**Background**

We build welding cells for structural-steel shops. Our customers weld stiffeners and end plates into H beams by hand, and want a robot station instead: two six-axis MIG/MAG arms that travel on one floor rail between two rows of beams. We set the station up at each site and connect the site's own fence, stop buttons, mains and gas.

**Goals**

- Weld two beams at once, one on each side of the rail. Beams are up to 6.2 m long, 500 mm wide, 270 mm high and 580 kg, with stiffeners every 720 mm. An overhead crane lays them down and turns them over.
- Include supports that hold the beams' underside 550 to 700 mm above the floor.
- Each arm reaches at least 1.8 m to its wrist centre and carries 6 kg, centred 150 mm beyond its tool face.
- Each arm repeats its position within ±0.1 mm.
- Each arm travels at least 9.5 m along the rail, at 0.5 m/s or more. The two must not collide where their travel overlaps.
- Weld with 1.2 mm wire at up to 400 A.

**Constraints**

- The rail is 22.4 m long. Rail, carriages and services, apart from the arms and the leads to the beams, stay in a strip 1.65 m wide.
- The concrete floor may be 10 mm out of level.
- No rigid piece is longer than 4 m, and no lift during installation exceeds 1 t.
- Supply is 380 V three-phase.
- The hall is at 5 to 40 °C, with spatter and grinding dust, and works two shifts.
- ISO 10218 applies, with stop functions to PL d. Teaching with the fence open must be possible.
- We expect to order 60 stations a year. This is a middle-priced product: cost matters, but not ahead of weld quality and uptime.

---

**How far an arm must go**

The farther beam lies with its middle 1.49 m from the rail's centreline. A fixed arm with 1.8 m of reach covers 2 × √(1.8² − 1.49²) = 2.0 m of it, so its 6.2 m would need four arms. With travel, one arm covers a whole beam, and its reach only has to span the beam's width.

The carriages share the track. Each has 10,940 mm between its buffers, and the controllers stop 150 mm short of each. That leaves 10,640 mm. In the overlap, one carriage enters only after the other's controller has answered.

**A track that stays straight over 22.4 m**

The rail is eight welded sections of 2,800 mm, to keep within the length limit. Each has two 180 × 180 × 8 tubes on feet 1,400 mm apart. Half a 1,150 kg carriage in mid-span bends a tube by 5,640 × 1,400³ / (48 × 210,000 × 27.2 × 10⁶) = 0.06 mm. A 120 × 120 × 6 tube would bend 0.26 mm, and the torch would follow that dip along a seam.

Welding bows the tubes, so steel pads on top carry 4 mm of stock and are milled afterwards. The land left between the two seats is the shoulder for both guide rail and rack. Rails and racks bridge the section joints. Jack screws give 15 mm of levelling before the feet are shimmed and anchored.

Each carriage runs on six size 35 guide blocks. Its weight puts 1.9 kN on each on average, against a rating of 49.5 kN.

**Driving the carriages**

A 40 mm ball screw spanning 9.5 m whips at about 50 rpm between plain supports; 0.5 m/s at 40 mm lead asks 750 rpm. I use a rack of 10 mm pitch and a 24-tooth pinion, so one rack serves both carriages.

A 2 kW motor gives 7.7 N m. Through 20:1 and a 38.2 mm pitch radius that is 4,030 N before losses, and I rate it at 3,000 N. That accelerates 1,150 kg at 2.6 m/s². At 3,000 rpm the carriage does 600 mm/s.

At 600 mm/s and full thrust a carriage brings an estimated 590 J to a buffer that takes 700 J. A runaway at the motor's 5,000 rpm, or 1 m/s, could bring 1,150 × 1² / 2 + 8,000 × 0.04 = 895 J: that needs a larger buffer or a safe speed limit. A limit switch trips 120 mm earlier. The brake holds 12 × 20 / 0.0382 = 6,280 N, which stops the carriage in about 33 mm, plus 27 mm while it drops; the rotor's inertia adds some. But the safety relay drops it only after 0.5 s, or 300 mm, so if the drive fails to brake, the buffer is met first. This brake needs an undelayed output, and so does the travel drive's safe torque off, because the drive's peak of 8,000 N would overpower the brake.

**Cabinet on the carriage, chain beside the rail**

With the cabinet at the wall, the drag chain would carry every motor and encoder cable. With cabinet, power source and cooler on the deck, it carries eight lines: two mains cables, gas, stop loop, network and three 50 mm² weld-return leads. The return leads keep welding current out of the guides.

Each chain lies on the side away from its own arm's beam. Its upper run lies down on plastic strips in troughs, because it can't span this travel unsupported.

Someone will step on a trough. If it hung on one 8 mm bracket, 1,000 N on its end would twist that at 3 × 736,000 / (90 × 8²) = 383 MPa. So each trough has two, 700 mm apart, or 540 mm where the lines leave through the floor. The nearer one then carries at most 1,000 × 1,046 / 540 = 1,937 N, and bends at 1,937 × 220 / (8 × 90² / 6) = 39 MPa.

**An arm that works between stiffeners**

Hoses outside the forearm would catch in the beam's pockets. The torch's lines therefore pass through the hollow fourth and sixth axes, under the open forearm. The seam sensor's thin cable stays outside, held in two eyes, and its loops need care in tight places. The wire feeder rides on the elbow to keep the push short.

The links are 150 mm out to the second axis, an 840 mm lower arm, then 1,040 mm of forearm offset by 200 mm. Reach is 150 + 840 + √(1,040² + 200²) = 2,049 mm.

Base, turret and lower arm are ductile iron, for stiffness. Elbow housing and forearm are A356 aluminium, because their weight acts at the end of the lower arm. At 120 arms a year these are sand castings, machined only at seats and faces. The wrist head is turned and milled from 6061.

The risers are 250 × 250 × 10 columns. 1,225 N m tilts the taller one, 463 mm, so little that the wrist moves 0.06 mm at full reach.

**Torque, axis by axis**

I size for 6 kg, centred 184 mm beyond the tool face.

J1 lifts nothing. Its 2 kW motor and 120:1 cycloidal reducer give 730 N m for acceleration, from a reducer rated at 980.

J2 is the hard one: an estimated 1,143 N m of weight at full stretch. A 3 kW motor gives 11.5 × 145 = 1,668 N m before losses, and the reducer limits it to 1,225.

J3 needs an estimated 364 N m. A 1.5 kW motor at 121:1 is rated at 480, in a 600 N m reducer.

J4 needs about 39 N m with the wrist bent square. A 400 W motor, belt and 80:1 strain wave unit give 95.

J5 carries 6 × 9.81 × 0.36 = 21 N m of tool, and an estimated 38.5 with the head. It gets (0.64 × 40/32 − 0.3) × 100 × 0.85 = 42 N m, and is rated at 40.

J6 sees 6 N m with the load 100 mm off its axis, against 37.

The reducers' own bearings carry J1 to J4 and J6. J5 has its reducer on one cheek and a ball bearing on the other, with both seats finished in one set-up.

**Sheet, plate and bought parts**

Decks, risers and trestles are sawn tube and laser-cut plate, welded. Cabinets and guide covers are bent sheet. Small cable guides are sintered nylon, since a few hundred a year pay for no mould. Motors, reducers, guides, racks, chains, welding equipment and safety relays are bought.

**Cables through the first axis**

Seven lines rise through a 56 mm tube and fill half its area: (2 × 22² + 20² + 2 × 9² + 2 × 6²) / 56² = 0.51. They are clamped below it, and the thick ones bend up at 66 mm radius. Harness, welding cable and hose pack then run up the outside of the lower arm.

**Putting it up and keeping it running**

Sections are levelled, dowelled and bolted; then guides, blocks and racks go on. Each deck is lowered on its blocks, followed by drive, guide covers, riser, power source and cabinet. The arm arrives assembled and drops on two pins. A travel drive unscrews from above, slides 20 mm inward and lifts out with its pinion. A pump greases blocks and pinion, and a pin hole at each arm joint restores its zero.

**Check against the brief**

- Two beams at once: met. The farthest top corner, 1,740 mm across and 510 mm past the carriage's last position, needs about 1.67 m from the second axis, which has 1.90 m.
- Support height: met, 620 mm. Load: met; all 580 kg on the middle of one bearer gives 5,690 × 1,040 / (4 × 37,900) = 39 MPa.
- Reach: met, 2,049 mm. Payload: not shown; at 6 kg J2 has only 7% in hand and J5 4%, on estimated weights. These must be worked out from the drawn parts, and confirmed by test.
- Repeatability of ±0.1 mm: to be tested.
- Travel: met, 10.64 m at 0.6 m/s. The shared stretch takes one carriage at a time, which can cost waiting; that the two can't collide there isn't shown: the zone must allow for both arms' reach and stopping, and be tested.
- Welding: source and torch are rated 500 A, but without a duty cycle; their makers must confirm 400 A over two shifts.
- Rail: met, 22.4 m of track; end plates add 30 mm. Strip: met, 1,460 mm with the cabinet doors shut.
- Floor: met, with 15 mm of jacking for the rail, and screw feet under the trestles. Plain legs would need up to 10 mm of shims; the feet let a leg down by 12 mm or raise it by 25 mm.
- Longest piece: met, a 3.5 m trestle. Heaviest lift: met by estimate; a rail section is about 4,600 / 8 = 575 kg.
- Supply: met, 380 V, with a transformer to 220 V for the drives. A 24 V power supply for 230 V would need a neutral, and the brief promises none, so that unit is a type fed with 380 V between two phases.
- Heat, dust and two shifts: filters, seals and a fan are there; cabinet heat at 40 °C and reducer life are still to be calculated, and all of it to be tested.
- ISO 10218 and PL d: two-channel inputs, two contactors in series and a 250 mm/s teach mode are there; to be validated. Teaching with the fence open: possible, with the enabling switch held.
- Price: not costed.

These weak spots stay open. J3 is held to 14 rad/s², because harder stops would overload J4's bearing: 550 of its 580 N m are used. J3's brake, with 9 × 121 = 1,089 N m, can stop it harder; the bearing's load then must be worked out before release, and may call for a larger J4 unit. Near the ends of J5's range the wire bends to 60 mm radius, so the arm only passes there with the feeder at rest; seams must be planned clear of it. J6's motor must turn whenever J5 does.

design.py (build123d, millimetres) builds the pieces and their assembly, and ends with product, the parts list, where each made piece names the folder of its shop programs. Its other words: bodies: what moves as one, the first standing still; joins: how the copies of a body hold; joints: a tree, each at 0 in the pose drawn; stops: copies that meet at the end of a range; couples: gears, screws, belts and cables; cables: drawn only; order: each copy with the way it comes from, and how far; show: about six seconds of the product at work; stands: false if it is held, hung or bolted down; mounted: what a wall, door or bench holds; yearly: how many are made in a year; spec: the ratings, loads, sizes and flows of such a product; drives: what moves each axis; tools: tool points with their payload. Part 1 of 7:

FILE: design.py
"""Twin-arm MIG welding station: two six-axis hollow-wrist arms on carriages, on one 22.4 m floor rail."""

import math
from bisect import bisect
from collections import defaultdict, namedtuple
from contextlib import contextmanager
from itertools import accumulate

from build123d import *


# ---------------------------------------------------------------- sizes: general
PITCH = {3: 0.5, 4: 0.7, 5: 0.8, 6: 1, 8: 1.25, 10: 1.5, 12: 1.75, 16: 2}  # ISO metric coarse
CLEAR = {3: 3.4, 4: 4.5, 5: 5.5, 6: 6.6, 8: 9, 10: 11, 12: 13.5, 16: 17.5}  # clearance holes
CAP_HEAD = {3: (5.5, 2.5), 4: (7, 3), 5: (8.5, 4), 6: (10, 5), 8: (13, 6), 10: (16, 8), 12: (18, 10), 16: (24, 14)}  # ISO 4762: head, key
BUTTON_HEAD = {4: (7.6, 2.2, 2.5), 5: (9.5, 2.75, 3), 6: (10.5, 3.3, 4)}  # ISO 7380: head, height, key
HEXAGON = {8: (13, 5.3, 6.8, 9.2), 16: (24, 10, 14.8, 19.6)}  # ISO 4017 and 7040: across flats, head, nut, nut with its insert
STOCK, DRAFT, CORE_PRINT, LEAD = 3, 2, 40, 0.8  # machining stock, draft and core prints of castings; lead-in of seats
RIDGE, TOOLING = 5, 6.6  # stock at the parting on faces that stand square to it; holes by which large pieces are screwed to the mill's table
PLAY, SMALL_TIGHT, SLIDING = 0.04, 0.01, 0.02  # a spigot is this much under its seat; a bearing's inner ring is tight by the second, and its outer ring slides by the last
ZERO_PIN = 5  # each arm joint has a reamed hole on both its sides; a gauge pin, or a plate with two, goes in only at the joint's zero

# ---------------------------------------------------------------- sizes: rail
SECTION, SECTIONS, RAIL_START = 2800, 8, -520
BEAM, BEAM_WALL, BEAM_X = 180, 8, 420
TIE, TIE_WALL, TIE_PITCH = 150, 6, 1400
FOOT_W, FOOT_L, FOOT_T, JACK_X, ANCHOR_PITCH = 310, 240, 15, 125, 170
BEAM_TOP = FOOT_T + BEAM
TIE_TOP = BEAM_TOP - 2 * BEAM_WALL
PAD_W, PAD_T, PAD_STOCK, PAD_X, GUIDE_SEAT = 180, 16, 20, 415, 40  # 4 of stock takes up the beam's bow; the land that is left between rack and rail is the shoulder of both
PAD_TOP = BEAM_TOP + PAD_T
PADS = {"Guide pad": (0, 1680), "Short guide pad": (1680, SECTION)}  # from and to along a beam: two lengths, which the long table takes
LUG_W, LUG_H, LUG_T, LUG_STOCK, LUG_HOLES, LUG_DOWEL = 70, 140, 20, 25, ((40, -40), (40, 40)), (40, 0)
GUIDE_X, GUIDE_W, GUIDE_H, GUIDE_WAIST, GUIDE_SINK = 440, 34, 29, 25, 12  # size 35 profile rail
GUIDE_PITCH, GUIDE_SHIFT, RACK_SHIFT = 80, 720, 700  # rails and racks bridge the splices, and butt over the ties
BLOCK_W, BLOCK_L, BLOCK_H, BLOCK_HOLES = 100, 112, 48, (82, 62)
RACK, RACK_PITCH, RACK_TIP, RACK_SCREW_X, RACK_SCREWS = 29, 10, 335, 353, 140
MODULE, PINION_TEETH, PINION_W = RACK_PITCH / math.pi, 24, 25
PINION_X = RACK_TIP + MODULE - MODULE * PINION_TEETH / 2
COVER_L, COVER_W, COVER_H, COVER_LIP, COVERS = 1400, 117, 128, 18, 14  # two to a section
COVER_T, COVER_SCREWS = 3, 280  # a step of 1,000 N on a cover's end moves its lip 3 inward, of the 10 that are free, and leaves no set
COVER_SHIFT = {1: 2 * COVER_SCREWS, -1: COVER_SCREWS}  # on each beam: the covers lap the joints of the sections
STRIPS, STRIP_W, STRIP_T, STRIP_SHIFT, STRIP_TAPS = 7, 38, 2, 940, (140, 280, 1120, 2100)  # the taps count from a rack's start
TRAY_W, TRAY_H, TRAY_T, TRAY_X, TRAY_Z = 180, 55, 3, 640, 259
TRAY_BRACKET_T, TRAY_BRACKET_SHIFT = 8, 40  # beside a tie's middle, clear of the cover's screw
TROUGH_BRACKETS, FEED_BRACKETS = (350, -350), (350, -190)  # two to a trough, from its middle; the feed trough's second one stays clear of the window and its lines
TROUGH_L, TROUGH_W, GLIDE_W, GLIDE_T = 1400, 172, 156, 2  # past the chain's fixed end its upper run lies down in these, and glides
FEED_TROUGH_H = 116  # at the fixed end it lies on the lower run, and the walls guide both
TROUGH_WINDOW, WINDOW_PAST = (200, 120), 170  # the lines leave through its floor, so far past the chain's fixed end
END_T, END_H, BUFFER_D, BUFFER_L, BUFFER_STUD = 15, 245, 63, 80, 15
STOP_X, STOP_W, STOP_T, STOP_H, STOP_Z, STOP_RIB = 200, 70, 20, 68, 213, (52, 12)  # a carriage at full speed and thrust brings 590 J into 40 of stroke, and presses with 32 kN
CHAIN_W, CHAIN_H, CHAIN_PITCH, CHAIN_R, CHAIN_SIDE, CHAIN_SEAM = 140, 60, 100, 100, 10, 20
CHAIN_SCREW, CHAIN_FIXED, ANCHOR_T = 40, 260, 9  # screws of its moving end, across; its fixed end from the middle of the feed trough
SUPPLY_BOX, SUPPLY_BOX_AT, CLAMP_AT = (160, 300, 200), (-615, 560), (330, 730)  # box: x, and y past the chain's fixed end; work clamp: y past it, and z
CHAIN_PIN, CHAIN_STILL = 22, 28  # its pins; the links at the fixed end that are drawn lying still
ANCHOR_Y, ANCHOR_L = (CHAIN_W + ANCHOR_T) / 2 + 0.2, 90
GLIDE_Z = TRAY_Z + TRAY_T + CHAIN_H  # the glide strips lie flush with the top of the chain's lower run
TROUGH_Z = GLIDE_Z - GLIDE_T - TRAY_T
TROUGH_H = TRAY_Z + FEED_TROUGH_H - TROUGH_Z
BRIDGE_W, BRIDGE_L = 162, TROUGH_L / 2 - CHAIN_FIXED - ANCHOR_L / 2 - 1  # it carries the glide from the last link to the first trough, over the lines

# ---------------------------------------------------------------- sizes: trestles and work
TRESTLE_W, TRESTLE_H, TRESTLE_SHORT, TRESTLE_LONG, TRESTLE_WALL = 1200, 680, 2500, 3500, 4
SIDE_RAIL, LEG, BEARER, STRETCHER = (80, 160), (80, 100), (80, 100), (40, 80)  # tube sections
LEG_INSET, STRETCHER_Z, STRETCHER_WALL, BEARER_TOP, GUSSET, GUSSET_T, CAP_T, SOLE_T = 60, 130, 3, 620, 130, 8, 3, 15
SOLE_Z, LEVEL_STUD, LEVEL_PLATE = 40, 40, 80  # on its screw foot a leg can go 12 down and 25 up from here
TRESTLES = ((1535, 2410, TRESTLE_SHORT), (1535, 5220, TRESTLE_LONG), (-1320, 13250, TRESTLE_SHORT), (-1320, 16750, TRESTLE_SHORT))  # x, near end, length
WORK_W, WORK_L, WORK_T, STIFFENER_PITCH = 500, 6200, 12, 720
WORK = ((1490, 2080, 270), (-1290, 12500, 180))  # x, near end, height

# ---------------------------------------------------------------- sizes: carriage, measured from the arm's first axis
DECK_W, DECK_T, DECK_TOP, DECK_REAR, DECK_FRONT = 760, 20, 383, -1600, 420
SADDLE_W, SADDLE_L, SADDLE_T, SADDLE_STOCK = 984, 140, 22, 25
SADDLES, DRIVE_Y = (-1510, 330), -730
SADDLE_Z = PAD_TOP + BLOCK_H
WEB_T, APRON_T, APRON_Z, BUFFER_Z = 10, 10, 252, 335
WEB_H = DECK_TOP - DECK_T - SADDLE_Z - SADDLE_T
STRIKER_L, STRIKER_H, STRIKER_BOLTS, STRIKER_DOWELS = 80, 65, (-20, 20), (-25, 25)
GEARBOX_D, GEARBOX_L, GEARBOX_PILOT, GEARBOX_NOSE, GEARBOX_PCD, GEARBOX_SHAFT, GEARBOX_KEY, GEARBOX_RATIO = 115, 150, 80, 30, 100, 32, 10, 20  # size 115 planetary
DRIVE_SADDLE_L, DRIVE_PLATE, DRIVE_PLATE_T, DRIVE_BOLTS = 200, (120, 196), 12, (80, 164)
DRIVE_SET, DRIVE_SLIDE, DRIVE_OPENING = 3, 20, 100  # the plate shifts so far to set the backlash; unscrewed, it slides inward and lifts out with the pinion
RISER_W, RISER_FOOT, RISER_T, RISER_STOCK, RISER_BOLTS, COLUMN, COLUMN_WALL, RIB = 420, 20, 22, 25, 360, 250, 10, (80, 150, 10)
SHELF_X, SHELF_W, SHELF_L, SHELF_T, SHELF_BOLTS = 420, 400, 710, 10, ((-170, -335), (-170, 335), (-70, -335), (-70, 335))
SOURCE, SOURCE_Y, COOLER, COOLER_Y, UNIT_X, UNIT_FEET = (260, 580, 460), -130, (260, 560, 480), 20, 470, (200, 600)
TOW_T, TOW_X, TOW_Y, TOW_BOLTS = 5, (-720, -230), (-1590, -1290), (80, 220, (-300, -1440))  # the plate that tows the chain
CHAIN_END_Y = -1590
GREASER_AT, DECK_HOLE_AT, DECK_HOLE, DECK_STUD = (0, -560), (0, -650), 25, (-60, -1200)
LIMIT_X, LIMIT_SWITCH, LIMIT_LEAD = 130, (40, 26, 12), 120  # the switch trips this far before a buffer, and 30 past the controller's own limit; the brake alone stops in 75
FLAG_W, FLAG_H, FLAG_T, FLAG_GAP, FLAG_SET = 40, 58, 4, 3, 5  # slots let a flag be set 5 up or down, to a gap of 3 where the switch is sure of 4.8
FLAG_LUG, FLAG_SCREWS = (120, 44, 10), ((-40, 26), (40, 26))  # on the tie
BUFFER_REACH = STOP_T / 2 + BUFFER_L + STRIKER_L / 2

# ---------------------------------------------------------------- sizes: cabinet, door toward +x
BOX_D, BOX_W, BOX_T, BOX_LIP, LID_T = 576, 620, 2, 28, 3
LOWER_H, UPPER_H, PLINTH_H, PLINTH_W, PLINTH_L, PLINTH_T, PLINTH_BAR_T = 400, 650, 117, 60, 540, 4, 15
CABINET_AT, CABINET_BOLTS = (312, -1290), (-220, 20, 220)  # its middle; bolt rows along x
CABINET_BOLT_Y, TRANSFORMER_FEET, CABLE_HOLE, CABLE_OPENING, NUT_HOLE = 268, (200, 350), (-180, 150), (104, 154), 6.4
PANEL_W, PANEL_Y, DOOR_SCREW_Y = 104, -234, 295
DOOR_D, DOOR_INSET, SILL_H = 12, 4, 17  # a door is a shallow pan, whose edges close on the box's lips and sills
SEAL_W, SEAL_T, SEAL_INSET = 8, 11.5, (20, 10)  # it is squeezed to 10; from the box's side and end
HINGES, HINGE_H, HINGE_AT, DOOR_SWING = (130, 500), 60, (-BOX_W / 2 - 10, DOOR_D + 6), 120  # on the near corner: heights, and the pin across and out
LATCH_AT, LATCH_HOLE, CLEAT_AT = (258, UPPER_H / 2), 20, (150, 260)
PLATE_W, PLATE_H, PLATE_T, PLATE_GAP, PLATE_POSTS = 540, 600, 5, 20, (500, 560)
BOARD, BOARD_HOLES, BOARD_T, BOARD_AT = (160, 100), (150, 90), 2.4, (150, -230)
BRAKE_FIRST, BRAKE_STEP, EARTH_SCREW = -44, 16, (-240, -230)
TERMINAL_INSET, BRAKE_LOOPS = 8, (20, 6, -8)  # along the brake board's left edge lie the terminals of the contactors, the release key and the safety relay
RELEASE_AT, SELECTOR_AT, NUT_H = (-210, 250), (-210, 330), 5  # the brakes' release key and its axis selector, in the far side; a weld nut's height
WALL_STUD, DOOR_STUD, STUD_H = (160, 70), (-120, 70), 16  # earth studs inside each box and door
VENTS, FILTER_MAT = (200, 8, 230, 20), (450, 310, 10)  # slots and their pitches
FAN, FAN_HOLES, FAN_Z = 120, 105, 520
ENTRIES = ((-60, 170), (-60, 90), (60, 90), (160, 90), (160, 170), (60, 170))  # cable entries in the back wall: y, z
# The grommet of each entry, with the place and size of each cable that it grips
GROMMETS = {"Power grommet": ((0, 22),), "Grommet": ((0, 16),), "Travel grommet": ((-4, 12), (7, 7)), "Control grommet": ((-7, 6), (0, 5), (7, 7)), "Loop grommet": ((-8, 7), (0, 7), (8, 5))}
ENTRY_GROMMETS = ("Power grommet", "Grommet", "Travel grommet", "Grommet", "Control grommet", "Loop grommet")

# ---------------------------------------------------------------- sizes: arm
SHOULDER_X, SHOULDER_Z, LOWER_ARM, ELBOW_OFFSET, FOREARM, FLANGE_X = 150, 500, 840, 200, 1040, 160
Servo = namedtuple("Servo", "frame length pilot pcd screw shaft reach key")
SERVO_3KW, SERVO_2KW = Servo(130, 255, 110, 145, 8, 22, 58, 6), Servo(130, 215, 110, 145, 8, 22, 40, 6)
SERVO_1KW5 = Servo(110, 200, 95, 130, 8, 19, 55, 6)
SERVO_400W, SERVO_200W = Servo(60, 135, 50, 70, 5, 14, 30, 5), Servo(60, 112, 50, 70, 5, 14, 30, 5)
# Cycloidal reducers: flange from z0 to z1 above the output face; eight screws are drawn on each circle
Cycloidal = namedtuple("Cycloidal", "flange body output length z0 z1 pcd screw out_pcd out_screw bore ratio")
RV1 = Cycloidal(250, 210, 170, 72, 26, 50, 233, 10, 130, 12, 71, 120)
RV2 = Cycloidal(221, 180, 150, 80, 22, 46, 201, 10, 112, 12, 44, 145)
RV3 = Cycloidal(183, 143, 124, 70, 20, 40, 165, 8, 92, 10, 40, 121)
O_RING, O_RING_Z = 3, 6  # cord, and its place behind the flange
# Hollow strain wave units of sizes 32, 20 and 25: seat at z = 0, output toward +z; the two small outputs are held by six of their twelve holes
Wave = namedtuple("Wave", "flange thick pcd screw body depth out_z length bore shaft output out_pcd out_screw out_count input in_pcd in_screw ratio")
SW4 = Wave(147, 11, 132, 5, 115, 32.5, 25, 65.5, 36, 44, 97, 72, 5, 12, 54, 45, 4, 80)
SW5 = Wave(95, 8, 84, 3, 74, 25.5, 19, 51.5, 21, 26, 62, 46, 4, 6, 34, 27.5, 3, 100)
SW6 = Wave(115, 9, 102, 4, 90, 27.5, 21, 55.5, 29, 35, 76, 57, 4, 6, 42, 35.5, 3, 50)
BASE_W, BASE_T, BASE_BOLTS, BASE_D, BASE_H, BASE_SEAT, BASE_WEB = 380, 25, 320, 304, 146, 100, 20
BASE_DOWELS = [(0, -172), (0, 172)]
NOSE_X, NOSE_W, NOSE_H, NOSE_WALL, NOSE_T, NOSE_SCREWS = -230, 280, 100, 18, 5, (256, 72)  # connector housing at the back
J1_TUBE, J1_TUBE_BORE, J1_SEAL, J1_BEARING, J1_BEARING_Z = 60, 56, (60, 80, 8), (70, 90, 10), 196
TUBE_FOOT, GROMMET_RECESS = 3, (68, 5.5)  # the tube stands out under the web, which is recessed for the lower grommet's skirt
TURRET_Z, TURRET_TOP, J1_MOTOR_X, J1_GEAR_Z = BASE_SEAT + RV1.z1, 222, -105, 174
SHOULDER_D, SHOULDER_FACE, SHOULDER_MOTOR_Y = 244, -54, 26
OUTPUT_Y = SHOULDER_FACE - RV2.z1  # both outputs that carry the lower arm lie in this plane
ELBOW_FACE, ELBOW_MOTOR_Y, ELBOW_D = OUTPUT_Y + RV3.z1, 24, 204
LOWER_OUTER, LOWER_MID, LOWER_WALL, HUB_WEB, HUB_OPENING, CAP_D, CAP_PCD = -216, -158, 7, 20, 146, 178, 162
CLAMPS = ((210, 42), (430, 68), (650, 72))  # harness clamps on the lower arm: along it, toward its back
CLAMP_Y, CLAMP, CLAMP_SQUEEZE = -208, (24, 72, 44), 0.8
HARNESS_D, WELD_CABLE_D, HOSE_PACK_D = 22, 22, 20  # the welding cable is 120 mm2; the hose pack holds two water tubes of 8, a gas tube of 6 and the feeder's cable of 7
CLAMP_SLOTS = ((-11.5, HARNESS_D, 0), (11.5, WELD_CABLE_D, 0), (0, HOSE_PACK_D, 18))  # across, diameter, and lift: the third lies on the other two
LINE_BAR, LINE_BAR_X, LINE_POSTS, LINE_R = (20, 196, 12), -103, 176, 66  # in the base all seven lines are clamped on a bar, and bend up from there at three diameters of the thickest
# Diameter, lane on that bar, and place in the first axis's tube: the three thick lines under the bar, and on it the power and encoder leads of J1 and J2
THICK_LINES = ((WELD_CABLE_D, -54, (11, -12)), (HARNESS_D, -11, (-11.5, -11)), (HOSE_PACK_D, 35, (1, 8)))
THIN_LINES = ((9, 8, (-17, 10)), (6, 19, (-10, 20)), (9, 39, (18, 10)), (6, 28, (10, 21)))
THICK_SCREWS, THIN_SCREWS, SADDLE_LUG, THIN_SQUEEZE = (-74, -32, 12, 58), (-4, 51), 8, 0.4
TORCH_LINES = ((11, -4, 0), (6, 1.7, 6.4), (8, 5.5, 0))  # diameter and place of the current cable in its water hose, the water's feed, and the conduit for wire and gas
WIRE_R = 130  # the 1.2 mm wire springs back from this radius
ELBOW_REAR, ELBOW_FRONT, GEAR_PLATE_T, GEAR_PLATE, GEAR_PLATE_Z = 55, 285, 20, (176, 254), 173
GEAR_PLATE_SCREWS = [(y * side, z) for y, z in ((79, -10), (68, -79), (40, 108)) for side in (-1, 1)]
GEAR_PLATE_DOWELS = [(-73, -46), (73, -46)]
J4_SEAT = ELBOW_FRONT + GEAR_PLATE_T
BRACKET_T, BRACKET_Z, BRACKET_SCREWS, BUSH = 6, 112, (76, 76), 54
BLACK_FEEDER, RED_FEEDER = (345, 160, 255), (290, 150, 200)
FEEDER_FRONT, FEEDER_FEET = -8, ((-260, -50), (-260, 50), (-110, -50), (-110, 50))
SPOOL_D, SPOOL_W, SPOOL_T, SPOOL_BEND, SPOOL_AT, SPOOL_FOOT = 340, 120, 8, 12, (-110, 136, 450), ((-40, 105), (0, 105))
BELL_X, BELL_WALL = J4_SEAT + 2 - FOREARM, 14  # the forearm is measured from the wrist centre
J4_OUTPUT = J4_SEAT + SW4.out_z - FOREARM
CHEEK_IN, CHEEK_OUT, COVER_TILT, SIDE_COVER_H = 45, 65, 6, 49
SIDE_SCREWS = [(s, t * side) for s, t in ((-66, 34), (-235, 40), (-440, 30)) for side in (-1, 1)]
BELT_PITCH, BELT_W, PULLEY_W, PULLEY_HUB = 3, 9, 13, 8  # HTD 3M
Stage = namedtuple("Stage", "driven driver teeth centres")
STAGE4, STAGE5, STAGE6 = Stage(64, 48, 118, 92.68), Stage(40, 32, 250, 320.98), Stage(40, 40, 300, 390)
MOTOR_PLATE, MOTOR_PLATE_T, MOTOR_SLOTS, POST_L = (68, 92), 6, 78, 40
WRIST_PLATE_ENDS = (-40, 108)  # from its motor's axis: a wrist motor's plate shuts the whole window in its cheek
MOTOR_SPACER_T, MOTOR_WINDOW = 10, 64  # a frame under that plate brings the motor's shaft right through its pulley
HEAD_R, HEAD_WAIST, HEAD_W, HEAD_FLAT_END, HEAD_SLOT, HEAD_SLOT_END = 58, 50, 86, 104, 32, 6
J5_OUTPUT_Y, J6_SEAT = -41.5, FLANGE_X - SW6.out_z
J5_BOSS, J5_DOWEL = 70, (0, -23)  # the head's boss reaches into the cheek's bore, and takes 3.5 of the fifth output and a dowel
J5_FLANGE_Y = J5_OUTPUT_Y - SW5.out_z + SW5.thick
BELT_Y = J5_OUTPUT_Y + 1 - SW5.length - PULLEY_W / 2
BEVEL_MODULE, BEVEL_TEETH, BEVEL_FACE, SHIM_T = 1.5, (24, 40), 9, 0.3
BEARING_6001, BEARING_SLEEVE, BEARING_TRUNNION = (12, 28, 8), (50, 65, 7), (60, 78, 10)
TRUNNION_PILOT, TRUNNION_FLANGE, TRUNNION_PCD, TRUNNION_L = 56, 76, 68, 22
CIRCLIP_T, CIRCLIP_W, CIRCLIP_GROOVE, TRUNNION_END = 2, 5.8, (57, 2.15), 29  # DIN 471, 60 x 2, and its groove: it keeps the bearing on the trunnion
SLEEVE_BORE, SLEEVE_SPIGOT, SLEEVE_START, SLEEVE_BEARING = 25, 29, 18, 42
SLEEVE_FLOAT = 0.6  # the reducer locates the sleeve; the outer ring of its bearing floats, this far off the head's shoulder
LINER_D, LINER_WALL, LINER_START, THROAT_SEAL, HEAD_FLOOR = 24, 1, 0, (24, 30, 4), 11
LINER_CONE, LINER_PRESS = (0.6, 2.2), 0.04  # a cone of 15 degrees at each end leads it into the seal's lip and into the tool flange, where it is so much tight
THROAT_R, THROAT_BORE, THROAT_W, THROAT_L, THROAT_SCREW = 28, 21.6, 28.6, 122, 42  # the guide over which the torch's lines bend, at three diameters of the thickest
TOOL_FLANGE_D, TOOL_FLANGE_T, SENSOR_PCD = 108, 16, 90
TOOL_PILOT, TOOL_PILOT_L, TOOL_DOWEL, BOOT_PCD, BOOT_DOWEL = 40, 4, (0, 45), 84, (-21, 21)  # a hollow wrist's own pattern, with pilot and pin as on an ISO 9409-1 flange
PAYLOAD_Z = 200  # the payload is the torch with its sensors, whose centre of mass lies this far out
SHOCK_D, SHOCK_L, BOOT_L, TORCH_D, TORCH_L = 104, 76, 100, 50, 80
NECK_D, NECK_STRAIGHT, NECK_R, NECK_BEND, NECK_END, NOZZLE = 18, 60, 120, 30, 70, (23, 70)
SEAM_SENSOR, SENSOR_STAND_OFF, SENSOR_PLATE_T = (190, 84, 60), 100, 6  # it lies parallel to the nozzle, and looks at the seam 45 ahead of the wire
BATTERY_BOARD, BATTERY_HOLES, BATTERY_AT = (56, 70), (46, 60), (-150, 0)
CELL_X, CELL_Y, CELL_PEGS = 9.2, 27, ((6, -2.75), (-6, -49.2))  # plus pins of the two AA holders, and their pegs from there

# ---------------------------------------------------------------- the two carriages as they stand
Station = namedtuple("Station", "name y turn riser plinth drive chain_upper chain_lower joints")
NEAR = Station("near", 4130, 0, 505, True, -1, 13, 48, (0, 30, -21.5, -38, -48.5, 100))
FAR = Station("far", 16930, 180, 320, False, 1, 18, 50, (0, 18, -33, -38, -60, -135))
RANGES = ((-165, 165), (-80, 145), (-75, 145), (-190, 190), (-130, 130), (-220, 220))  # from lower arm upright, forearm level, wrist straight


# ================================================================ modelling helpers
CUT, UP = Mode.SUBTRACT, (Align.CENTER, Align.CENTER, Align.MIN)
CENTRE = ((0, 0),)


def circle(pcd, count, start=None, centre=(0, 0)):
    """Points on a pitch circle, half a step off the axes unless told otherwise."""
    start = 180 / count if start is None else start
    return [(centre[0] + pcd / 2 * math.cos(a), centre[1] + pcd / 2 * math.sin(a)) for a in (math.radians(start + 360 * k / count) for k in range(count))]


def corners(across, along, centre=(0, 0)):
    return [(centre[0] + i * across / 2, centre[1] + j * along / 2) for i, j in ((-1, -1), (1, -1), (1, 1), (-1, 1))]


def row(pitch, length):
    """Places at this pitch, centred on a length."""
    count = round(length / pitch)
    return [(k - (count - 1) / 2) * pitch for k in range(count)]


def facing(origin, out, x=None):
    """A face's plane: z points out of the piece."""
    return Plane(origin, x or ((0, 1, 0) if out[0] else (1, 0, 0)), out)


def block(x, y, z, mode=Mode.ADD):
    """A box between three pairs of limits."""
    with Locations((sum(x) / 2, sum(y) / 2, sum(z) / 2)):
        Box(abs(x[1] - x[0]), abs(y[1] - y[0]), abs(z[1] - z[0]), mode=mode)


def rod(d, z0, z1, at=CENTRE, mode=Mode.ADD, plane=Plane.XY):
    with Locations(*[plane.location * Pos(x, y, min(z0, z1)) for x, y in at]):
        Cylinder(d / 2, abs(z1 - z0), align=UP, mode=mode)


def boss(d, z0, z1, at=CENTRE, mode=Mode.ADD, plane=Plane.XY):
    """A cast boss, d across at z0, that narrows by the draft toward z1."""
    with Locations(*[plane.location * Pos(x, y, z0) * Rot(0 if z1 > z0 else 180, 0, 0) for x, y in at]):
        Cone(d / 2, d / 2 - abs(z1 - z0) * math.tan(math.radians(DRAFT)), abs(z1 - z0), align=UP, mode=mode)


def turned(profile):
    """A solid of revolution about z through (radius, z) points."""
    with BuildPart(mode=Mode.PRIVATE) as part:
        with BuildSketch(Plane.XZ):
            with BuildLine():
                for a, b in zip(profile, [*profile[1:], profile[0]]):
                    RadiusArc(a[:2], b[:2], -b[2]) if len(b) > 2 else Line(a[:2], b[:2])
            make_face()
        revolve(axis=Axis.Z)
    return part.part


def slab(w, l, r, z0, z1, at=(0, 0), mode=Mode.ADD, plane=Plane.XY, taper=0):
    """A plate with rounded corners."""
    with BuildSketch(plane.offset(z0), mode=Mode.PRIVATE) as sketch:
        with Locations(at):
            RectangleRounded(w, l, r) if r else Rectangle(w, l)
    extrude(sketch.sketch, amount=z1 - z0, dir=plane.z_dir, taper=taper, mode=mode)


def prism(points, z0, z1, mode=Mode.ADD, plane=Plane.XY):
    extrude(plane.offset(z0) * Face(Wire.make_polygon(points)), amount=z1 - z0, dir=plane.z_dir, mode=mode)


def ridge(at, out, half):
    """Draft on a casting's end: RIDGE beyond the finished face at the parting, y = 0, and falling to both sides."""
    low = RIDGE - half * math.tan(math.radians(1.2))
    prism([(0, RIDGE), (half, low), (half, RIDGE + 1), (-half, RIDGE + 1), (-half, low)], -400, 400, CUT, Plane(at, (0, 1, 0), Vector(0, 1, 0).cross(Vector(out))))


def hexagon(flats, z0, z1, mode=Mode.ADD):
    prism(circle(flats / math.cos(math.pi / 6), 6, 0), z0, z1, mode)


def tube(section, wall, length):
    """A hollow section along z from 0, with corners of twice the wall."""
    with BuildPart() as part:
        with BuildSketch():
            RectangleRounded(*section, 2 * wall)
            RectangleRounded(section[0] - 2 * wall, section[1] - 2 * wall, wall, mode=CUT)
        extrude(amount=length)
    return part.part


def fold(path, t, z0, z1, plane=Plane.XY, radius=None):
    """Sheet of thickness t, bent square along a path of its middle line, with an inside radius of t unless told otherwise."""
    radius = radius or t
    spots = [Vector(*p) for p in path]
    lefts = [Vector(0, 0, t / 2).cross((b - a).normalized()) for a, b in zip(spots, spots[1:])]
    shifts = [lefts[0], *[a + b for a, b in zip(lefts, lefts[1:])], lefts[-1]]
    with BuildSketch(plane.offset(z0), mode=Mode.PRIVATE) as sketch:
        Polygon(*[p + side * shift for side in (1, -1) for p, shift in list(zip(spots, shifts))[::side]], align=None)
        for p, a, b in zip(spots[1:], lefts, lefts[1:]):
            inward = (a + b) * math.copysign(1, a.cross(b).Z)
            fillet(sketch.vertices().sort_by_distance(p + inward)[0], radius)
            fillet(sketch.vertices().sort_by_distance(p - inward)[0], radius + t)
    extrude(sketch.sketch, amount=z1 - z0, dir=plane.z_dir)


# What is machined on a face. A piece's list of (plane, cuts) is shared by its model and its program; depths run down from the plane.
Flat = namedtuple("Flat", "x y rise level", defaults=(0,))  # faced between these limits, from rise down to the plane or to a level above it
Seat = namedtuple("Seat", "d depth at top open fit lead", defaults=(CENTRE, 0, 0, False, LEAD))  # round seat from top, already open to a diameter; a fit has a lead-in
Island = namedtuple("Island", "d rise clear at", defaults=(CENTRE,))  # a round boss that is left standing on the plane, and cleared round about to a diameter
Bore = namedtuple("Bore", "d depth top open at", defaults=(CENTRE,))  # a fit that is cut from its far end, in line with a seat
Lead = namedtuple("Lead", "d at top lead", defaults=(CENTRE, 0, LEAD))  # the lead-in of such a bore
Window = namedtuple("Window", "d depth a b top", defaults=(0,))  # slot with round ends
Drill = namedtuple("Drill", "d depth at top blind", defaults=(0, False))
Ream = namedtuple("Ream", "d depth at top through jig", defaults=(0, False, False))  # in a jig the reamer goes down to the drill's point
Tap = namedtuple("Tap", "d depth at top through", defaults=(0, False))


def tap_drill(d):
    return round(d - PITCH[d] + 0.01, 1)


def machine(setups):
    """Takes the cuts out of the part that is being built."""
    for plane, cuts in setups:
        for cut in cuts:
            if isinstance(cut, Flat):
                slab(cut.x[1] - cut.x[0], cut.y[1] - cut.y[0], 0, cut.level, cut.rise, (sum(cut.x) / 2, sum(cut.y) / 2), CUT, plane)
            elif isinstance(cut, Window):
                with BuildSketch(plane.offset(-cut.depth), mode=Mode.PRIVATE) as slot:
                    SlotCenterPoint([(p + q) / 2 for p, q in zip(cut.a, cut.b)], cut.b, cut.d)
                extrude(slot.sketch, amount=cut.depth - cut.top, dir=plane.z_dir, mode=CUT)
            elif isinstance(cut, Lead):
                with Locations(plane.offset(-cut.top)):
                    add(turned([(0, 0), (0, -cut.lead), (cut.d / 2, -cut.lead), (cut.d / 2 + cut.lead, 0)]), mode=CUT)
            elif isinstance(cut, Island):
                with Locations(plane):
                    add(turned([(cut.d / 2, 0), (cut.clear / 2, 0), (cut.clear / 2, cut.rise + 1), (cut.d / 2, cut.rise + 1)]), mode=CUT)
            else:
                r, top, floor = cut.d / 2, -cut.top, -cut.depth
                profile = [(0, top), (0, floor), (r, floor), (r, top)]
                if isinstance(cut, Seat) and cut.fit:
                    profile[3:] = [(r, top - cut.lead), (r + cut.lead, top)]
                if isinstance(cut, Ream) and not cut.through:
                    profile[1:2] = [(0, floor - 0.6 * r)] if cut.jig else [(0, floor - 1.5 - 0.36 * (r - 0.1)), (r - 0.1, floor - 1.5), (r - 0.1, floor)]
                if isinstance(cut, Tap) and not cut.through:
                    core, end = tap_drill(cut.d) / 2, floor - 2 * PITCH[cut.d]
                    profile[1:2] = [(0, end - 0.36 * core), (core, end), (core, floor)]
                with Locations(*[plane.location * Pos(x, y) for x, y in cut.at]):
                    add(turned(profile), mode=CUT)


def machined(blank, setups):
    with BuildPart() as piece:
        add(blank)
        machine(setups)
    return piece.part


def zero_hole(at, out, depth=8, through=False):
    return facing(at, out), [Ream(ZERO_PIN, depth, CENTRE, through=through, jig=True)]


def threads(setups):
    """The tapped holes of a bought unit, as the product lists them."""
    return [{"male": False, "d": c.d, "pitch": PITCH[c.d], "from": list(plane.from_local_coords((x, y, -c.top))), "to": list(plane.from_local_coords((x, y, -c.depth)))}
            for plane, cuts in setups for c in cuts if isinstance(c, Tap) for x, y in c.at]


def section(x, y0, y1, z0, z1, n, mid, slope, side):
    """The outline across X at x: y0 to y1 wide at height mid, z0 to z1 high. n: 2 an ellipse, 3 full, 6 nearly square; (above, below) if they differ. Both halves lean in from mid by slope, the draft."""
    y, half, edges = (y0 + y1) / 2, (y1 - y0) / 2, []
    for high, power in zip((z1 - mid, z0 - mid), n if isinstance(n, tuple) else (n, n)):
        if abs(high) < 1e-6:
            edges.append(Edge.make_line((x, y1, mid), (x, y0, mid)))
            continue
        lean = min(slope * abs(high), 0.6 * half)
        turns = [k * math.pi / 400 for k in range(401)]
        rise = [abs(math.sin(t)) ** (2 / power) if 0 < k < 400 else 0 for k, t in enumerate(turns)]
        fine = [Vector(x, y + (half - lean * r) * math.copysign(abs(math.cos(t)) ** (2 / power), math.cos(t)), mid + high * r) for t, r in zip(turns, rise)]
        run = [0, *accumulate((b - a).length for a, b in zip(fine, fine[1:]))]
        spots = [(bisect(run, s := run[-1] * k / 12) - 1, s) for k in range(1, 12)]
        points = [fine[0], *(fine[i] + (fine[i + 1] - fine[i]) * ((s - run[i]) / (run[i + 1] - run[i])) for i, s in spots), fine[-1]]
        ways = [Vector(0, -lean, way * high).normalized() * (run[-1] / 12) for way in (1, -1)]
        edges.append(Edge.make_spline(points, ways, parameters=list(range(13)), scale=False))
    return Wire([edges[side < 0], Edge.make_line((x, y0, mid), (x, y1, mid))] if side else edges)


def rounded(s, depth, how):
    """Rows that close the end s over depth: a "dome", a barrel about "y" or "z" (which narrows at its tip, for draft), or "flat" with an edge of that radius."""
    x, y0, y1, z0, z1, n, mid = s
    y, out = (y0 + y1) / 2, []
    for f in (0.12, 0.2, 0.3, 0.4, 0.5, 0.6, 0.7, 0.8, 0.87, 0.93, 0.97, 0.99, 1):
        fy, fz = {"dome": (f, f), "y": (1, f), "z": (f, 1 - (1 - f) ** 4 * 1.3), "flat": (1, 1)}[how]
        edge = abs(depth) * (1 - f) * (how == "flat")
        out.append((x + depth * (1 - math.sqrt(1 - f * f)), y + (y0 - y) * fy + edge, y + (y1 - y) * fy - edge, mid + (z0 - mid) * fz + edge, mid + (z1 - mid) * fz - edge, n, mid))
    return out


def even(rows):
    """Rows at even steps, on curves that pass through the given ones and never overshoot them: a loft through uneven sections bulges."""
    flat = [(*r[:5], *(r[5] if isinstance(r[5], tuple) else (r[5], r[5])), r[6]) for r in rows]
    steps = [math.hypot(b[0] - a[0], max(abs(v - u) for u, v in zip(a[1:5], b[1:5]))) for a, b in zip(flat, flat[1:])]
    rates = [[(v - u) / h for u, v in zip(a, b)] for a, b, h in zip(flat, flat[1:], steps)]
    slopes = [rates[0], *([2 * p * q / (p + q) if p * q > 0 else 0 for p, q in zip(a, b)] for a, b in zip(rates, rates[1:])), rates[-1]]
    out, count = [], min(max(round(sum(steps) / 15), 20), 40)
    for i in range(count):
        s, k = i * sum(steps) / (count - 1), 0
        while k < len(steps) - 1 and s > steps[k]:
            s, k = s - steps[k], k + 1
        t, h = s / steps[k], steps[k]
        r = [(1 + 2 * t) * (1 - t) ** 2 * a + t * (1 - t) ** 2 * h * p + t * t * (3 - 2 * t) * b + t * t * (t - 1) * h * q for a, b, p, q in zip(flat[k], flat[k + 1], slopes[k], slopes[k + 1])]
        out.append((*r[:5], (r[5], r[6]), r[7]))
    return out


def laid(rows, wall, start, end, past):
    rows = [(*r[:5], r[5] if len(r) > 5 else 2.5, r[6] if len(r) > 6 else (r[3] + r[4]) / 2) for r in rows]
    if wall:
        slope = lambda k, i: (rows[min(k + 1, len(rows) - 1)][i] - rows[max(k - 1, 0)][i]) / (rows[min(k + 1, len(rows) - 1)][0] - rows[max(k - 1, 0)][0])
        rows = [(r[0], *(r[i] + wall * math.hypot(1, slope(k, i)) * (1 if i % 2 else -1) for i in range(1, 5)), *r[5:]) for k, r in enumerate(rows)]
    for way, how in ((1, start), (-1, end)):
        first, rest = (rows[0], rows[1:]) if way > 0 else (rows[-1], rows[-2::-1])
        first = (first[0] + way * (wall if how else -past * bool(wall)), *first[1:])
        rows = ((rounded(first, way * max(how[0] - wall, 1), how[1]) if how else [first]) + rest)[::way]
    return even(rows)


def body(rows, wall=0.0, start=None, end=None, side=0, past=1.0, draft=1.5, at=Plane.XY):
    """A smooth solid along X through rows (x, y0, y1, z0, z1, n, mid); n and mid may be left off; mid = z0 (a flat bottom) is for solid bodies with square or dome ends only.
    start, end: (depth, "dome", "y", "z" or "flat") closes that end inside the first or last x, round or with an edge radius, and the next row lies further in than depth; None cuts it square and leaves it open.
    With wall: the room inside, which runs past an open end. side: 1 or -1 gives only what lies above or below mid; a room then reaches 1 past it, so that a half shell is the one less the other. at: where X, Y and Z lie."""
    rows = [(*r[:6], r[6] - side * bool(wall)) for r in laid(rows, wall, start, end, past)]
    near = [(rows[max(k - 1, 0)], rows[min(k + 1, len(rows) - 1)]) for k in range(len(rows))]
    steep = [min(math.hypot(1, max(abs(b[1] - a[1]), abs(b[2] - a[2])) / (b[0] - a[0])), 4) for a, b in near]
    return Solid.make_loft([at * section(*r, math.tan(math.radians(draft)) * s, side) for r, s in zip(rows, steep)])


# ================================================================ fasteners
def shank(d, length):
    return [(0, -length), (d / 2 - 0.5, -length), (d / 2, 0.5 - length), (d / 2, 0)]


def make_cap_screw(d, length):
    head, key = CAP_HEAD[d]
    with BuildPart() as screw:
        add(turned([*shank(d, length), (head / 2, 0), (head / 2, 0.9 * d), (head / 2 - 0.1 * d, d), (0, d)]))
        hexagon(key, 0.45 * d, d, CUT)
    return screw.part


def make_button_screw(d, length):
    head, height, key = BUTTON_HEAD[d]
    with BuildPart() as screw:
        add(turned([*shank(d, length), (head / 2, 0), (head / 2, 0.15 * height), (0.4 * head, 0.65 * height), (0.24 * head, height), (0, height)]))
        hexagon(key, 0.35 * height, height, CUT)
    return screw.part


def make_bolt(d, length):
    with BuildPart() as bolt:
        add(turned([*shank(d, length), (0, 0)]))
        hexagon(HEXAGON[d][0], 0, HEXAGON[d][1])
    return bolt.part


def make_lock_nut(d):
    flats, _, height, overall = HEXAGON[d]
    with BuildPart() as nut:
        hexagon(flats, 0, height)
        add(turned([(0, height), (0.47 * flats, height), (0.4 * flats, overall), (0, overall)]))
        Hole(d / 2)
    return nut.part


def make_set_screw(d, length):
    with BuildPart() as screw:
        add(turned([*shank(d, length), (0, 0)]))
        hexagon(d / 2, -d / 2, 0, CUT)
    return screw.part


def make_standoff(d, flats, length):
    """Hexagon standoff on z = 0, with a stud below and a thread above."""
    with BuildPart() as post:
        hexagon(flats, 0, length)
        rod(d, -1.2 * d, 0)
        rod(d, length - 2 * d, length, mode=CUT)
    return post.part


def standoff_threads(d, length):
    return [{"male": male, "d": d, "pitch": PITCH[d], "from": [0, 0, z0], "to": [0, 0, z1]} for male, z0, z1 in ((True, 0, -1.2 * d), (False, length, length - 2 * d))]


def make_grease_nipple():
    with BuildPart() as nipple:
        add(turned([*shank(6, 5.5), (3, 3), (2.2, 4), (2.2, 6), (3.2, 7.5), (2, 10), (0, 10)]))
        hexagon(7, 0, 3)
    return nipple.part


def make_dowel(d, length):
    with BuildPart() as dowel:
        Cylinder(d / 2, length, align=UP)
        chamfer(dowel.edges().filter_by(GeomType.CIRCLE), 0.08 * d)
    return dowel.part


def make_diamond_pin(d, length, shank_l):
    """The second pin of a pair: its shank is pressed in, and its head bears on two lands, across the line to the first, which is y"""
    r, land = d / 2, d / 8
    with BuildPart() as pin:
        add(make_dowel(d, length))
        add(turned([(r - PLAY / 2, shank_l), (d, shank_l), (d, length), (r - PLAY / 2, length)]), mode=CUT)
        for side in (-1, 1):
            prism([(-r, side * land), (0, side * 0.7 * r), (r, side * land), (r, side * d), (-r, side * d)], shank_l, length, CUT)
    return pin.part


def make_grease_plug():
    with BuildPart() as plug:
        add(turned([*shank(6, 6), (0, 0)]))
        hexagon(9, 0, 4)
    return plug.part


def make_weld_nut():
    """M5, with a spigot that finds its hole; z = 0 is the back of the sheet."""
    with BuildPart() as nut:
        add(turned([(2.5, -NUT_H), (5, -NUT_H), (5, 0), (NUT_HOLE / 2 - 0.15, 0), (NUT_HOLE / 2 - 0.15, 1.8), (2.5, 1.8)]))
    return nut.part


def make_earth_stud():
    """With its toothed washers, ring lug and nut; z = 0 is the face that it is welded on."""
    with BuildPart() as stud:
        rod(13, 0, 5)
        hexagon(10, 5, 10)
        rod(6, 10, STUD_H)
    return stud.part


def sleeve_grommet(hole, wall):
    """A rubber sleeve with a flange on z = 0 and a barb behind the wall."""
    r = hole / 2 + 0.04
    with BuildPart() as grommet:
        add(turned([(r - 2.2, -wall - 3), (r - 0.5, -wall - 3), (r + 0.6, -wall), (r, -wall), (r, 0), (r + 3, 0), (r + 3, 2), (r - 2.2, 2)]))
    return grommet.part


def make_floor_guard():
    """Closes the opening in the lowest floor to fingers; z = 0 is the floor's underside."""
    w, l = CABLE_OPENING
    with BuildPart() as guard:
        slab(w + 12, l + 12, 26, LID_T, LID_T + 2)
        slab(w, l, 20, 0, LID_T)
        slab(w + 1, l + 1, 20.5, -2, 0)
        slab(w - 4, l - 4, 18, -2, LID_T, mode=CUT)
    return guard.part


def make_bush():
    """Snaps through the feeder bracket, whose outer face is z = 0."""
    r = BUSH / 2
    with BuildPart() as bush:
        add(turned([(r - 2.5, -BRACKET_T - 3), (r - 0.5, -BRACKET_T - 3), (r + 0.5, -BRACKET_T), (r, -BRACKET_T), (r, 0), (r + 4, 0), (r + 4, 2), (r - 2.5, 2)]))
    return bush.part


def make_edge_guard():
    """Lines the opening between the two boxes; z = 0 is their joint."""
    w, l = CABLE_OPENING
    with BuildPart() as guard:
        slab(w + 12, l + 12, 26, LID_T, LID_T + 2)
        slab(w, l, 20, -LID_T, LID_T)
        slab(w + 1, l + 1, 20.5, -LID_T - 2, -LID_T)
        slab(w - 4, l - 4, 18, -LID_T - 2, LID_T + 2, mode=CUT)
    return guard.part


def make_grommet(name):
    with BuildPart() as grommet:
        add(turned([(0, -4), (16.4, -4), (16.4, -BOX_T), (16, -BOX_T), (16, 0), (21, 0), (21, 2), (15, 8), (0, 8)]))
        for shift, d in GROMMETS[name]:
            rod(d, -4, 8, [(-shift, 0)], CUT)
    return grommet.part


# ================================================================ rail
def make_side_beam():
    return tube((BEAM, BEAM), BEAM_WALL, SECTION)


def make_tie():
    return tube((TIE, TIE), TIE_WALL, 2 * BEAM_X - BEAM)


FOOT_CUTS = [(Plane.XY.offset(FOOT_T), [Tap(16, FOOT_T, [(JACK_X, 0)], through=True)])]


def make_foot():
    with BuildPart() as foot:
        slab(FOOT_W, FOOT_L, 10, 0, FOOT_T)
        rod(18, 0, FOOT_T, [(JACK_X, side * ANCHOR_PITCH / 2) for side in (-1, 1)], CUT)  # for M16 floor anchors
        machine(FOOT_CUTS)
    return foot.part


# A pad lies along x from its section's middle, +y outward. Each is drilled for the rack, so that the same pads serve both beams.
PAD_SHOULDERS = RACK_TIP + RACK - PAD_X, GUIDE_X - GUIDE_W / 2 - PAD_X


def pad_ends(name):
    return [x - SECTION / 2 for x in PADS[name]]


def pad_cuts(name):
    """The tooling holes in its land, its top with the two seats, and its outer edge."""
    ends, rise, top = pad_ends(name), PAD_STOCK - PAD_T, Plane.XY.offset(PAD_T)
    holes = lambda pitch, y: [(x, y) for x in row(pitch, SECTION) if ends[0] < x < ends[1]]
    return [(top, [Drill(TOOLING, PAD_T, holes(2 * RACK_SCREWS, sum(PAD_SHOULDERS) / 2), -rise)]),
            (top, [Flat(ends, (-PAD_W / 2 - 2, PAD_SHOULDERS[0]), rise), Flat(ends, (PAD_SHOULDERS[1], PAD_SHOULDERS[1] + GUIDE_SEAT), rise),
                   Tap(8, PAD_T, holes(GUIDE_PITCH, GUIDE_X - PAD_X) + holes(RACK_SCREWS, RACK_SCREW_X - PAD_X), through=True)]),
            (facing((0, PAD_W / 2, PAD_T / 2), (0, 1, 0)), [Tap(6, 12, holes(COVER_SCREWS, 0))])]


def make_guide_pad(name):
    with BuildPart() as pad:
        block(pad_ends(name), (-PAD_W / 2, PAD_W / 2), (0, PAD_STOCK))
        machine(pad_cuts(name))
    return pad.part


# A lug's joint face and dowel hole are cut after welding, from the section's guide seats.
LUG_CUTS = [(Plane.XY.offset(LUG_T), [Flat((0, LUG_W), (-LUG_H / 2 - 2, LUG_H / 2 + 2), LUG_STOCK - LUG_T), Drill(CLEAR[16], LUG_T, LUG_HOLES), Ream(12, LUG_T, [LUG_DOWEL], through=True)])]


def lug_blank():
    with BuildPart() as lug:
        prism([(0, -LUG_H / 2), (LUG_W - 12, -LUG_H / 2), (LUG_W, 12 - LUG_H / 2), (LUG_W, LUG_H / 2 - 12), (LUG_W - 12, LUG_H / 2), (0, LUG_H / 2)], 0, LUG_STOCK)
    return lug.part


def make_splice_lug():
    return machined(lug_blank(), LUG_CUTS)


STOP_CUTS = [(Plane.XY.offset(STOP_T), [Tap(10, STOP_T, [(0, STOP_Z - TIE_TOP)], through=True)])]


def make_end_plate():
    """Closes a beam, and keeps the guide blocks from running off their rail."""
    with BuildPart() as plate:
        prism([(-BEAM / 2, 0), (BEAM / 2, 0), (BEAM / 2, END_H - 50), (BEAM / 2 - 50, END_H), (50 - BEAM / 2, END_H), (-BEAM / 2, END_H - 50)], 0, END_T)
    return plate.part


def make_travel_stop():
    with BuildPart() as stop:
        slab(STOP_W, STOP_H, 0, 0, STOP_T, (0, STOP_H / 2))
        machine(STOP_CUTS)
    return stop.part


def make_stop_rib():
    reach, t = STOP_RIB
    with BuildPart() as rib:
        prism([(0, 0), (reach, 0), (reach, 12), (12, STOP_H - 8), (0, STOP_H - 8)], -t / 2, t / 2)
    return rib.part


def make_buffer():
    with BuildPart() as buffer:
        add(turned([*shank(10, BUFFER_STUD), (BUFFER_D / 2, 0), (BUFFER_D / 2, BUFFER_L - 8), (BUFFER_D / 2 - 6, BUFFER_L), (0, BUFFER_L)]))
    return buffer.part


def guide_section(play):
    w, n, h = GUIDE_W / 2 + play, GUIDE_WAIST / 2 + play, GUIDE_H
    half = [(w, -play), (w, 0.45 * h), (n, 0.58 * h), (n, 0.68 * h), (w, 0.8 * h), (w, h + play)]
    return half + [(-y, z) for y, z in half[::-1]]


def make_guide_rail(length):
    with BuildPart() as rail:
        prism(guide_section(0), -length / 2, length / 2, plane=Plane.YZ)
        with Locations(*[(x, 0, GUIDE_H) for x in row(GUIDE_PITCH, length)]):
            CounterBoreHole(CLEAR[8] / 2, 7, GUIDE_SINK)
    return rail.part


BLOCK_CUTS = [(Plane.XY.offset(BLOCK_H), [Tap(10, 18, corners(*BLOCK_HOLES[::-1]), through=True)])]


def make_guide_block():
    with BuildPart() as carriage:
        block((-40, 40), (-BLOCK_W / 2, BLOCK_W / 2), (BLOCK_H - 18, BLOCK_H))
        block((-BLOCK_L / 2, BLOCK_L / 2), (-33, 33), (7.5, BLOCK_H - 2))  # ball returns and end seals
        prism(guide_section(0.15), -BLOCK_L, BLOCK_L, CUT, Plane.YZ)
        machine(BLOCK_CUTS)
    return carriage.part

STRIP_HOLES = [(x + RACK_SHIFT - STRIP_SHIFT) % SECTION - SECTION / 2 for x in STRIP_TAPS]


def rack_cuts(length):
    return [(Plane.XY.offset(RACK), [Tap(5, 10, [(x - length / 2, RACK_SCREW_X - RACK_TIP) for x in STRIP_TAPS if x < length])])]


def make_rack(length):
    """Along x, with the tips of its teeth on y = 0 and half a gap at each end; its back lies against the pad's land."""
    depth, slope, tip = 2.25 * MODULE, math.tan(math.radians(20)), RACK_PITCH / 4 - MODULE * math.tan(math.radians(20)) - 0.05
    teeth = [(x + u, y) for x in row(RACK_PITCH, length) for u, y in ((-tip - depth * slope, depth), (-tip, 0), (tip, 0), (tip + depth * slope, depth))]
    with BuildPart() as rack:
        prism([(-length / 2, depth), *teeth, (length / 2, depth), (length / 2, RACK), (-length / 2, RACK)], 0, RACK)
        with Locations(*[(x, RACK_SCREW_X - RACK_TIP, RACK) for x in row(RACK_SCREWS, length)]):
            CounterBoreHole(CLEAR[8] / 2, 7, GUIDE_SINK)
        machine(rack_cuts(length))
    return rack.part


COVER_HOLES = [(x, 0) for x in row(COVER_SCREWS, COVER_L)]


def make_guide_cover():
    """Along x; its leg lies on y = 0, with the screw holes on z = 0."""
    mid, top = COVER_T / 2, COVER_H - 10 - COVER_T / 2
    with BuildPart() as cover:
        fold([(mid, -10), (mid, top), (3 * mid - COVER_W, top), (3 * mid - COVER_W, top + mid - COVER_LIP)], COVER_T, -COVER_L / 2, COVER_L / 2, Plane.YZ)
        rod(CLEAR[6], -COVER_T, 0, COVER_HOLES, CUT, Plane.XZ)
    return cover.part


def make_rack_cover():
    with BuildPart() as strip:
        slab(SECTION, STRIP_W, 0, 0, STRIP_T, (0, -6))
        rod(CLEAR[5], 0, STRIP_T, [(x, 0) for x in STRIP_HOLES], CUT)
    return strip.part


def make_tray():
    with BuildPart() as tray:
        Box(SECTION, TRAY_W, TRAY_H, align=UP)
        block((-SECTION, SECTION), (TRAY_T - TRAY_W / 2, TRAY_W / 2 - TRAY_T), (TRAY_T, TRAY_H), CUT)
    return tray.part


def make_trough(height=TROUGH_H):
    half, mid = (TROUGH_W - TRAY_T) / 2, TRAY_T / 2
    with BuildPart() as trough:
        fold([(-half, height), (-half, mid), (half, mid), (half, height)], TRAY_T, -TROUGH_L / 2, TROUGH_L / 2, Plane.YZ)
    return trough.part


TROUGH_CUTS = [(Plane.XY.offset(TRAY_T), [Drill(CLEAR[5], TRAY_T, corners(60, 2 * ANCHOR_Y, (CHAIN_FIXED, 0)))])]


def feed_trough_blank():
    with BuildPart() as trough:
        add(make_trough(FEED_TROUGH_H))
        slab(*TROUGH_WINDOW, 20, 0, TRAY_T, (CHAIN_FIXED + WINDOW_PAST, 0), CUT)
    return trough.part


def make_feed_trough():
    """Holds the chain's fixed end."""
    return machined(feed_trough_blank(), TROUGH_CUTS)


def make_window_guard():
    """Lines the window's edge and stays under the floor's face, which is z = 0."""
    l, w = TROUGH_WINDOW
    with BuildPart() as guard:
        slab(l + 12, w + 12, 26, -TRAY_T - 2, -TRAY_T)
        slab(l + 0.08, w + 0.08, 20.04, -TRAY_T, -0.5)
        slab(l - 5, w - 5, 17.5, -TRAY_T - 2, 0, mode=CUT)
    return guard.part


def make_glide_bridge():
    """Stands on the feed trough's floor, z = 0, astride the window and the lines that leave the chain."""
    half, top = (BRIDGE_W - TRAY_T) / 2, CHAIN_H - GLIDE_T - TRAY_T / 2
    with BuildPart() as bridge:
        fold([(-half, 0), (-half, top), (half, top), (half, 0)], TRAY_T, -BRIDGE_L / 2, BRIDGE_L / 2, Plane.YZ)
    return bridge.part


def make_glide_strip(length):
    """Its ends are bevelled, so that no shoe catches at a joint."""
    with BuildPart() as strip:
        Box(length, GLIDE_W, GLIDE_T, align=UP)
        chamfer(strip.edges().group_by(Axis.Z)[-1].filter_by(Axis.Y), GLIDE_T / 2)
    return strip.part


def tray_bracket(rise):
    """Welded on a beam's side; its top is rise above a tray's underside."""
    reach = TRAY_X + TRAY_W / 2 - BEAM_X - BEAM / 2
    with BuildPart() as bracket:
        prism([(0, -170), (30, -170), (reach, rise - 25), (reach, rise), (35, rise), (0, TIE_TOP - TRAY_Z)], 0, TRAY_BRACKET_T)
    return bracket.part


def make_tray_bracket():
    return tray_bracket(0)


def make_trough_bracket():
    return tray_bracket(TROUGH_Z - TRAY_Z)


def chain_path(upper, lower):
    """The pins of a drag chain: from its moving end along the upper run, round the bend, and back along the lower."""
    bend = [(-upper * CHAIN_PITCH - CHAIN_R * math.sin(a), CHAIN_R * (math.cos(a) - 1)) for a in (math.pi / 3, 2 * math.pi / 3)]
    return [(-k * CHAIN_PITCH, 0) for k in range(upper + 1)] + bend + [((k - upper) * CHAIN_PITCH, -2 * CHAIN_R) for k in range(lower + 1)]


def drag_chain(station, fixed):
    """Along x, with the pin of its moving end at the origin. Its links are drawn as two runs, of which one lies still at the fixed end and the other follows the carriage"""
    pins, half = chain_path(station.chain_upper, station.chain_lower), CHAIN_W / 2
    line = [pins[0], *pins[station.chain_upper:station.chain_upper + 4], pins[-1]]
    with BuildPart() as chain:
        with BuildSketch(Plane.XZ.offset(half), Plane.XZ.offset(CHAIN_SIDE - half)):
            with BuildLine():
                Polyline(*line)
                offset(amount=CHAIN_H / 2, side=Side.BOTH)
            make_face()
        extrude(amount=-CHAIN_SIDE)
        links = [Plane(((a[0] + b[0]) / 2, 0, (a[1] + b[1]) / 2), (b[0] - a[0], 0, b[1] - a[1]), (0, 1, 0)).location for a, b in zip(pins, pins[1:])]
        with Locations(*[link * Pos(0, side * (CHAIN_H / 2 - 4)) for link in links for side in (-1, 1)]):
            Box(32, 6, CHAIN_W - CHAIN_SIDE)  # cross bars
        with Locations(*[link * Pos(CHAIN_SEAM, 0, side * half) for link in links[:station.chain_upper + 3] for side in (-1, 1)]):
            Box(2, CHAIN_H + 2, 3, mode=CUT)  # seams where the side plates lap
        for y in (-half - 2, half):
            rod(CHAIN_PIN, y, y + 2, pins[:station.chain_upper + 4], plane=Plane.XZ)  # pin caps
        block((-20, 20), (CHAIN_SIDE - half, half - CHAIN_SIDE), (-CHAIN_H / 2, 5 - CHAIN_H / 2))  # bracket of the moving end
        rod(CLEAR[5], -CHAIN_H / 2, 5 - CHAIN_H / 2, [(0, -CHAIN_SCREW), (0, CHAIN_SCREW)], CUT)
        rod(CHAIN_PIN, half - 1, ANCHOR_Y + ANCHOR_T / 2, pins[-1:], plane=Plane.XZ)  # the last link's pins, in the anchors
        rod(CHAIN_PIN, 1 - half, -ANCHOR_Y - ANCHOR_T / 2, pins[-1:], plane=Plane.XZ)
        (x0, z), (x1, _) = pins[-1 - CHAIN_STILL], pins[-1]
        block((x0, x1 + CHAIN_H), (-CHAIN_W, CHAIN_W), (z - CHAIN_H, z + CHAIN_H), Mode.INTERSECT if fixed else CUT)
    return chain.part


ANCHOR_CUTS = [(facing((0, 0, 0), (0, 0, -1)), [Tap(5, 12, [(-30, 0), (30, 0)])])]


def make_chain_anchor():
    """One cheek of the chain's fixed end, which stands beside the last link."""
    with BuildPart() as anchor:
        half = [(ANCHOR_L / 2, 0), (ANCHOR_L / 2, 16), (20, 46)]
        prism(half + [(-x, z) for x, z in half[::-1]], -ANCHOR_T / 2, ANCHOR_T / 2, plane=Plane.XZ)
        rod(CHAIN_PIN, -ANCHOR_T / 2, ANCHOR_T / 2, [(0, CHAIN_H / 2)], CUT, Plane.XZ)
        machine(ANCHOR_CUTS)
    return anchor.part


def make_supply_box():
    """Where the hall's mains and gas end; its lid and lockable switch face -x."""
    w, l, h = SUPPLY_BOX
    with BuildPart() as box:
        slab(w, l, 8, 0, h)
        slab(l - 30, 80, 6, -w / 2 - 3, -w / 2, (0, 55), plane=Plane.YZ)
        rod(40, -w / 2 - 22, -w / 2 - 3, [(90, 55)], plane=Plane.YZ)
    return box.part


def make_work_clamp():
    """A switchable magnet round a sprung copper contact; z = 0 is the work's face."""
    with BuildPart() as clamp:
        add(turned([(0, 0), (40, 0), (40, 24), (34, 30), (12, 30), (12, 56), (0, 56)]))
    return clamp.part


# ================================================================ trestles and work
def make_side_rail():
    return tube(SIDE_RAIL, TRESTLE_WALL, TRESTLE_SHORT - 2 * CAP_T)


def make_long_side_rail():
    return tube(SIDE_RAIL, TRESTLE_WALL, TRESTLE_LONG - 2 * CAP_T)


def make_leg():
    return tube(LEG, TRESTLE_WALL, TRESTLE_H - SIDE_RAIL[1] - SOLE_T - SOLE_Z)


SOLE_CUTS = [(Plane.XY.offset(SOLE_T), [Tap(16, SOLE_T, CENTRE, through=True)])]


def make_sole():
    with BuildPart() as sole:
        slab(LEG[0] + 12, LEG[1] + 12, 6, 0, SOLE_T)
        machine(SOLE_CUTS)
    return sole.part


def make_levelling_foot():
    """Its stud goes into the sole, whose underside is z = 0, and is locked there by its nut; the floor is z = SOLE_Z."""
    with BuildPart() as foot:
        add(turned([*shank(16, LEVEL_STUD), (8, SOLE_Z - 10), (LEVEL_PLATE / 2, SOLE_Z - 5), (LEVEL_PLATE / 2, SOLE_Z), (0, SOLE_Z)]))
        hexagon(HEXAGON[16][0], 0, 8)
        hexagon(HEXAGON[16][0], SOLE_Z - 20, SOLE_Z - 10)
    return foot.part


def make_bearer():
    return tube(BEARER, TRESTLE_WALL, TRESTLE_W - 2 * SIDE_RAIL[0])


def make_stretcher():
    return tube(STRETCHER, STRETCHER_WALL, TRESTLE_SHORT / 2 - LEG_INSET - LEG[1])


def make_long_stretcher():
    return tube(STRETCHER, STRETCHER_WALL, TRESTLE_LONG / 2 - LEG_INSET - LEG[1])


def make_rail_cap():
    with BuildPart() as cap:
        slab(*SIDE_RAIL, 2 * TRESTLE_WALL, 0, CAP_T)
    return cap.part


def make_gusset():
    with BuildPart() as gusset:
        prism([(0, 0), (GUSSET, 0), (GUSSET, 10), (10, GUSSET), (0, GUSSET)], -GUSSET_T / 2, GUSSET_T / 2)
    return gusset.part
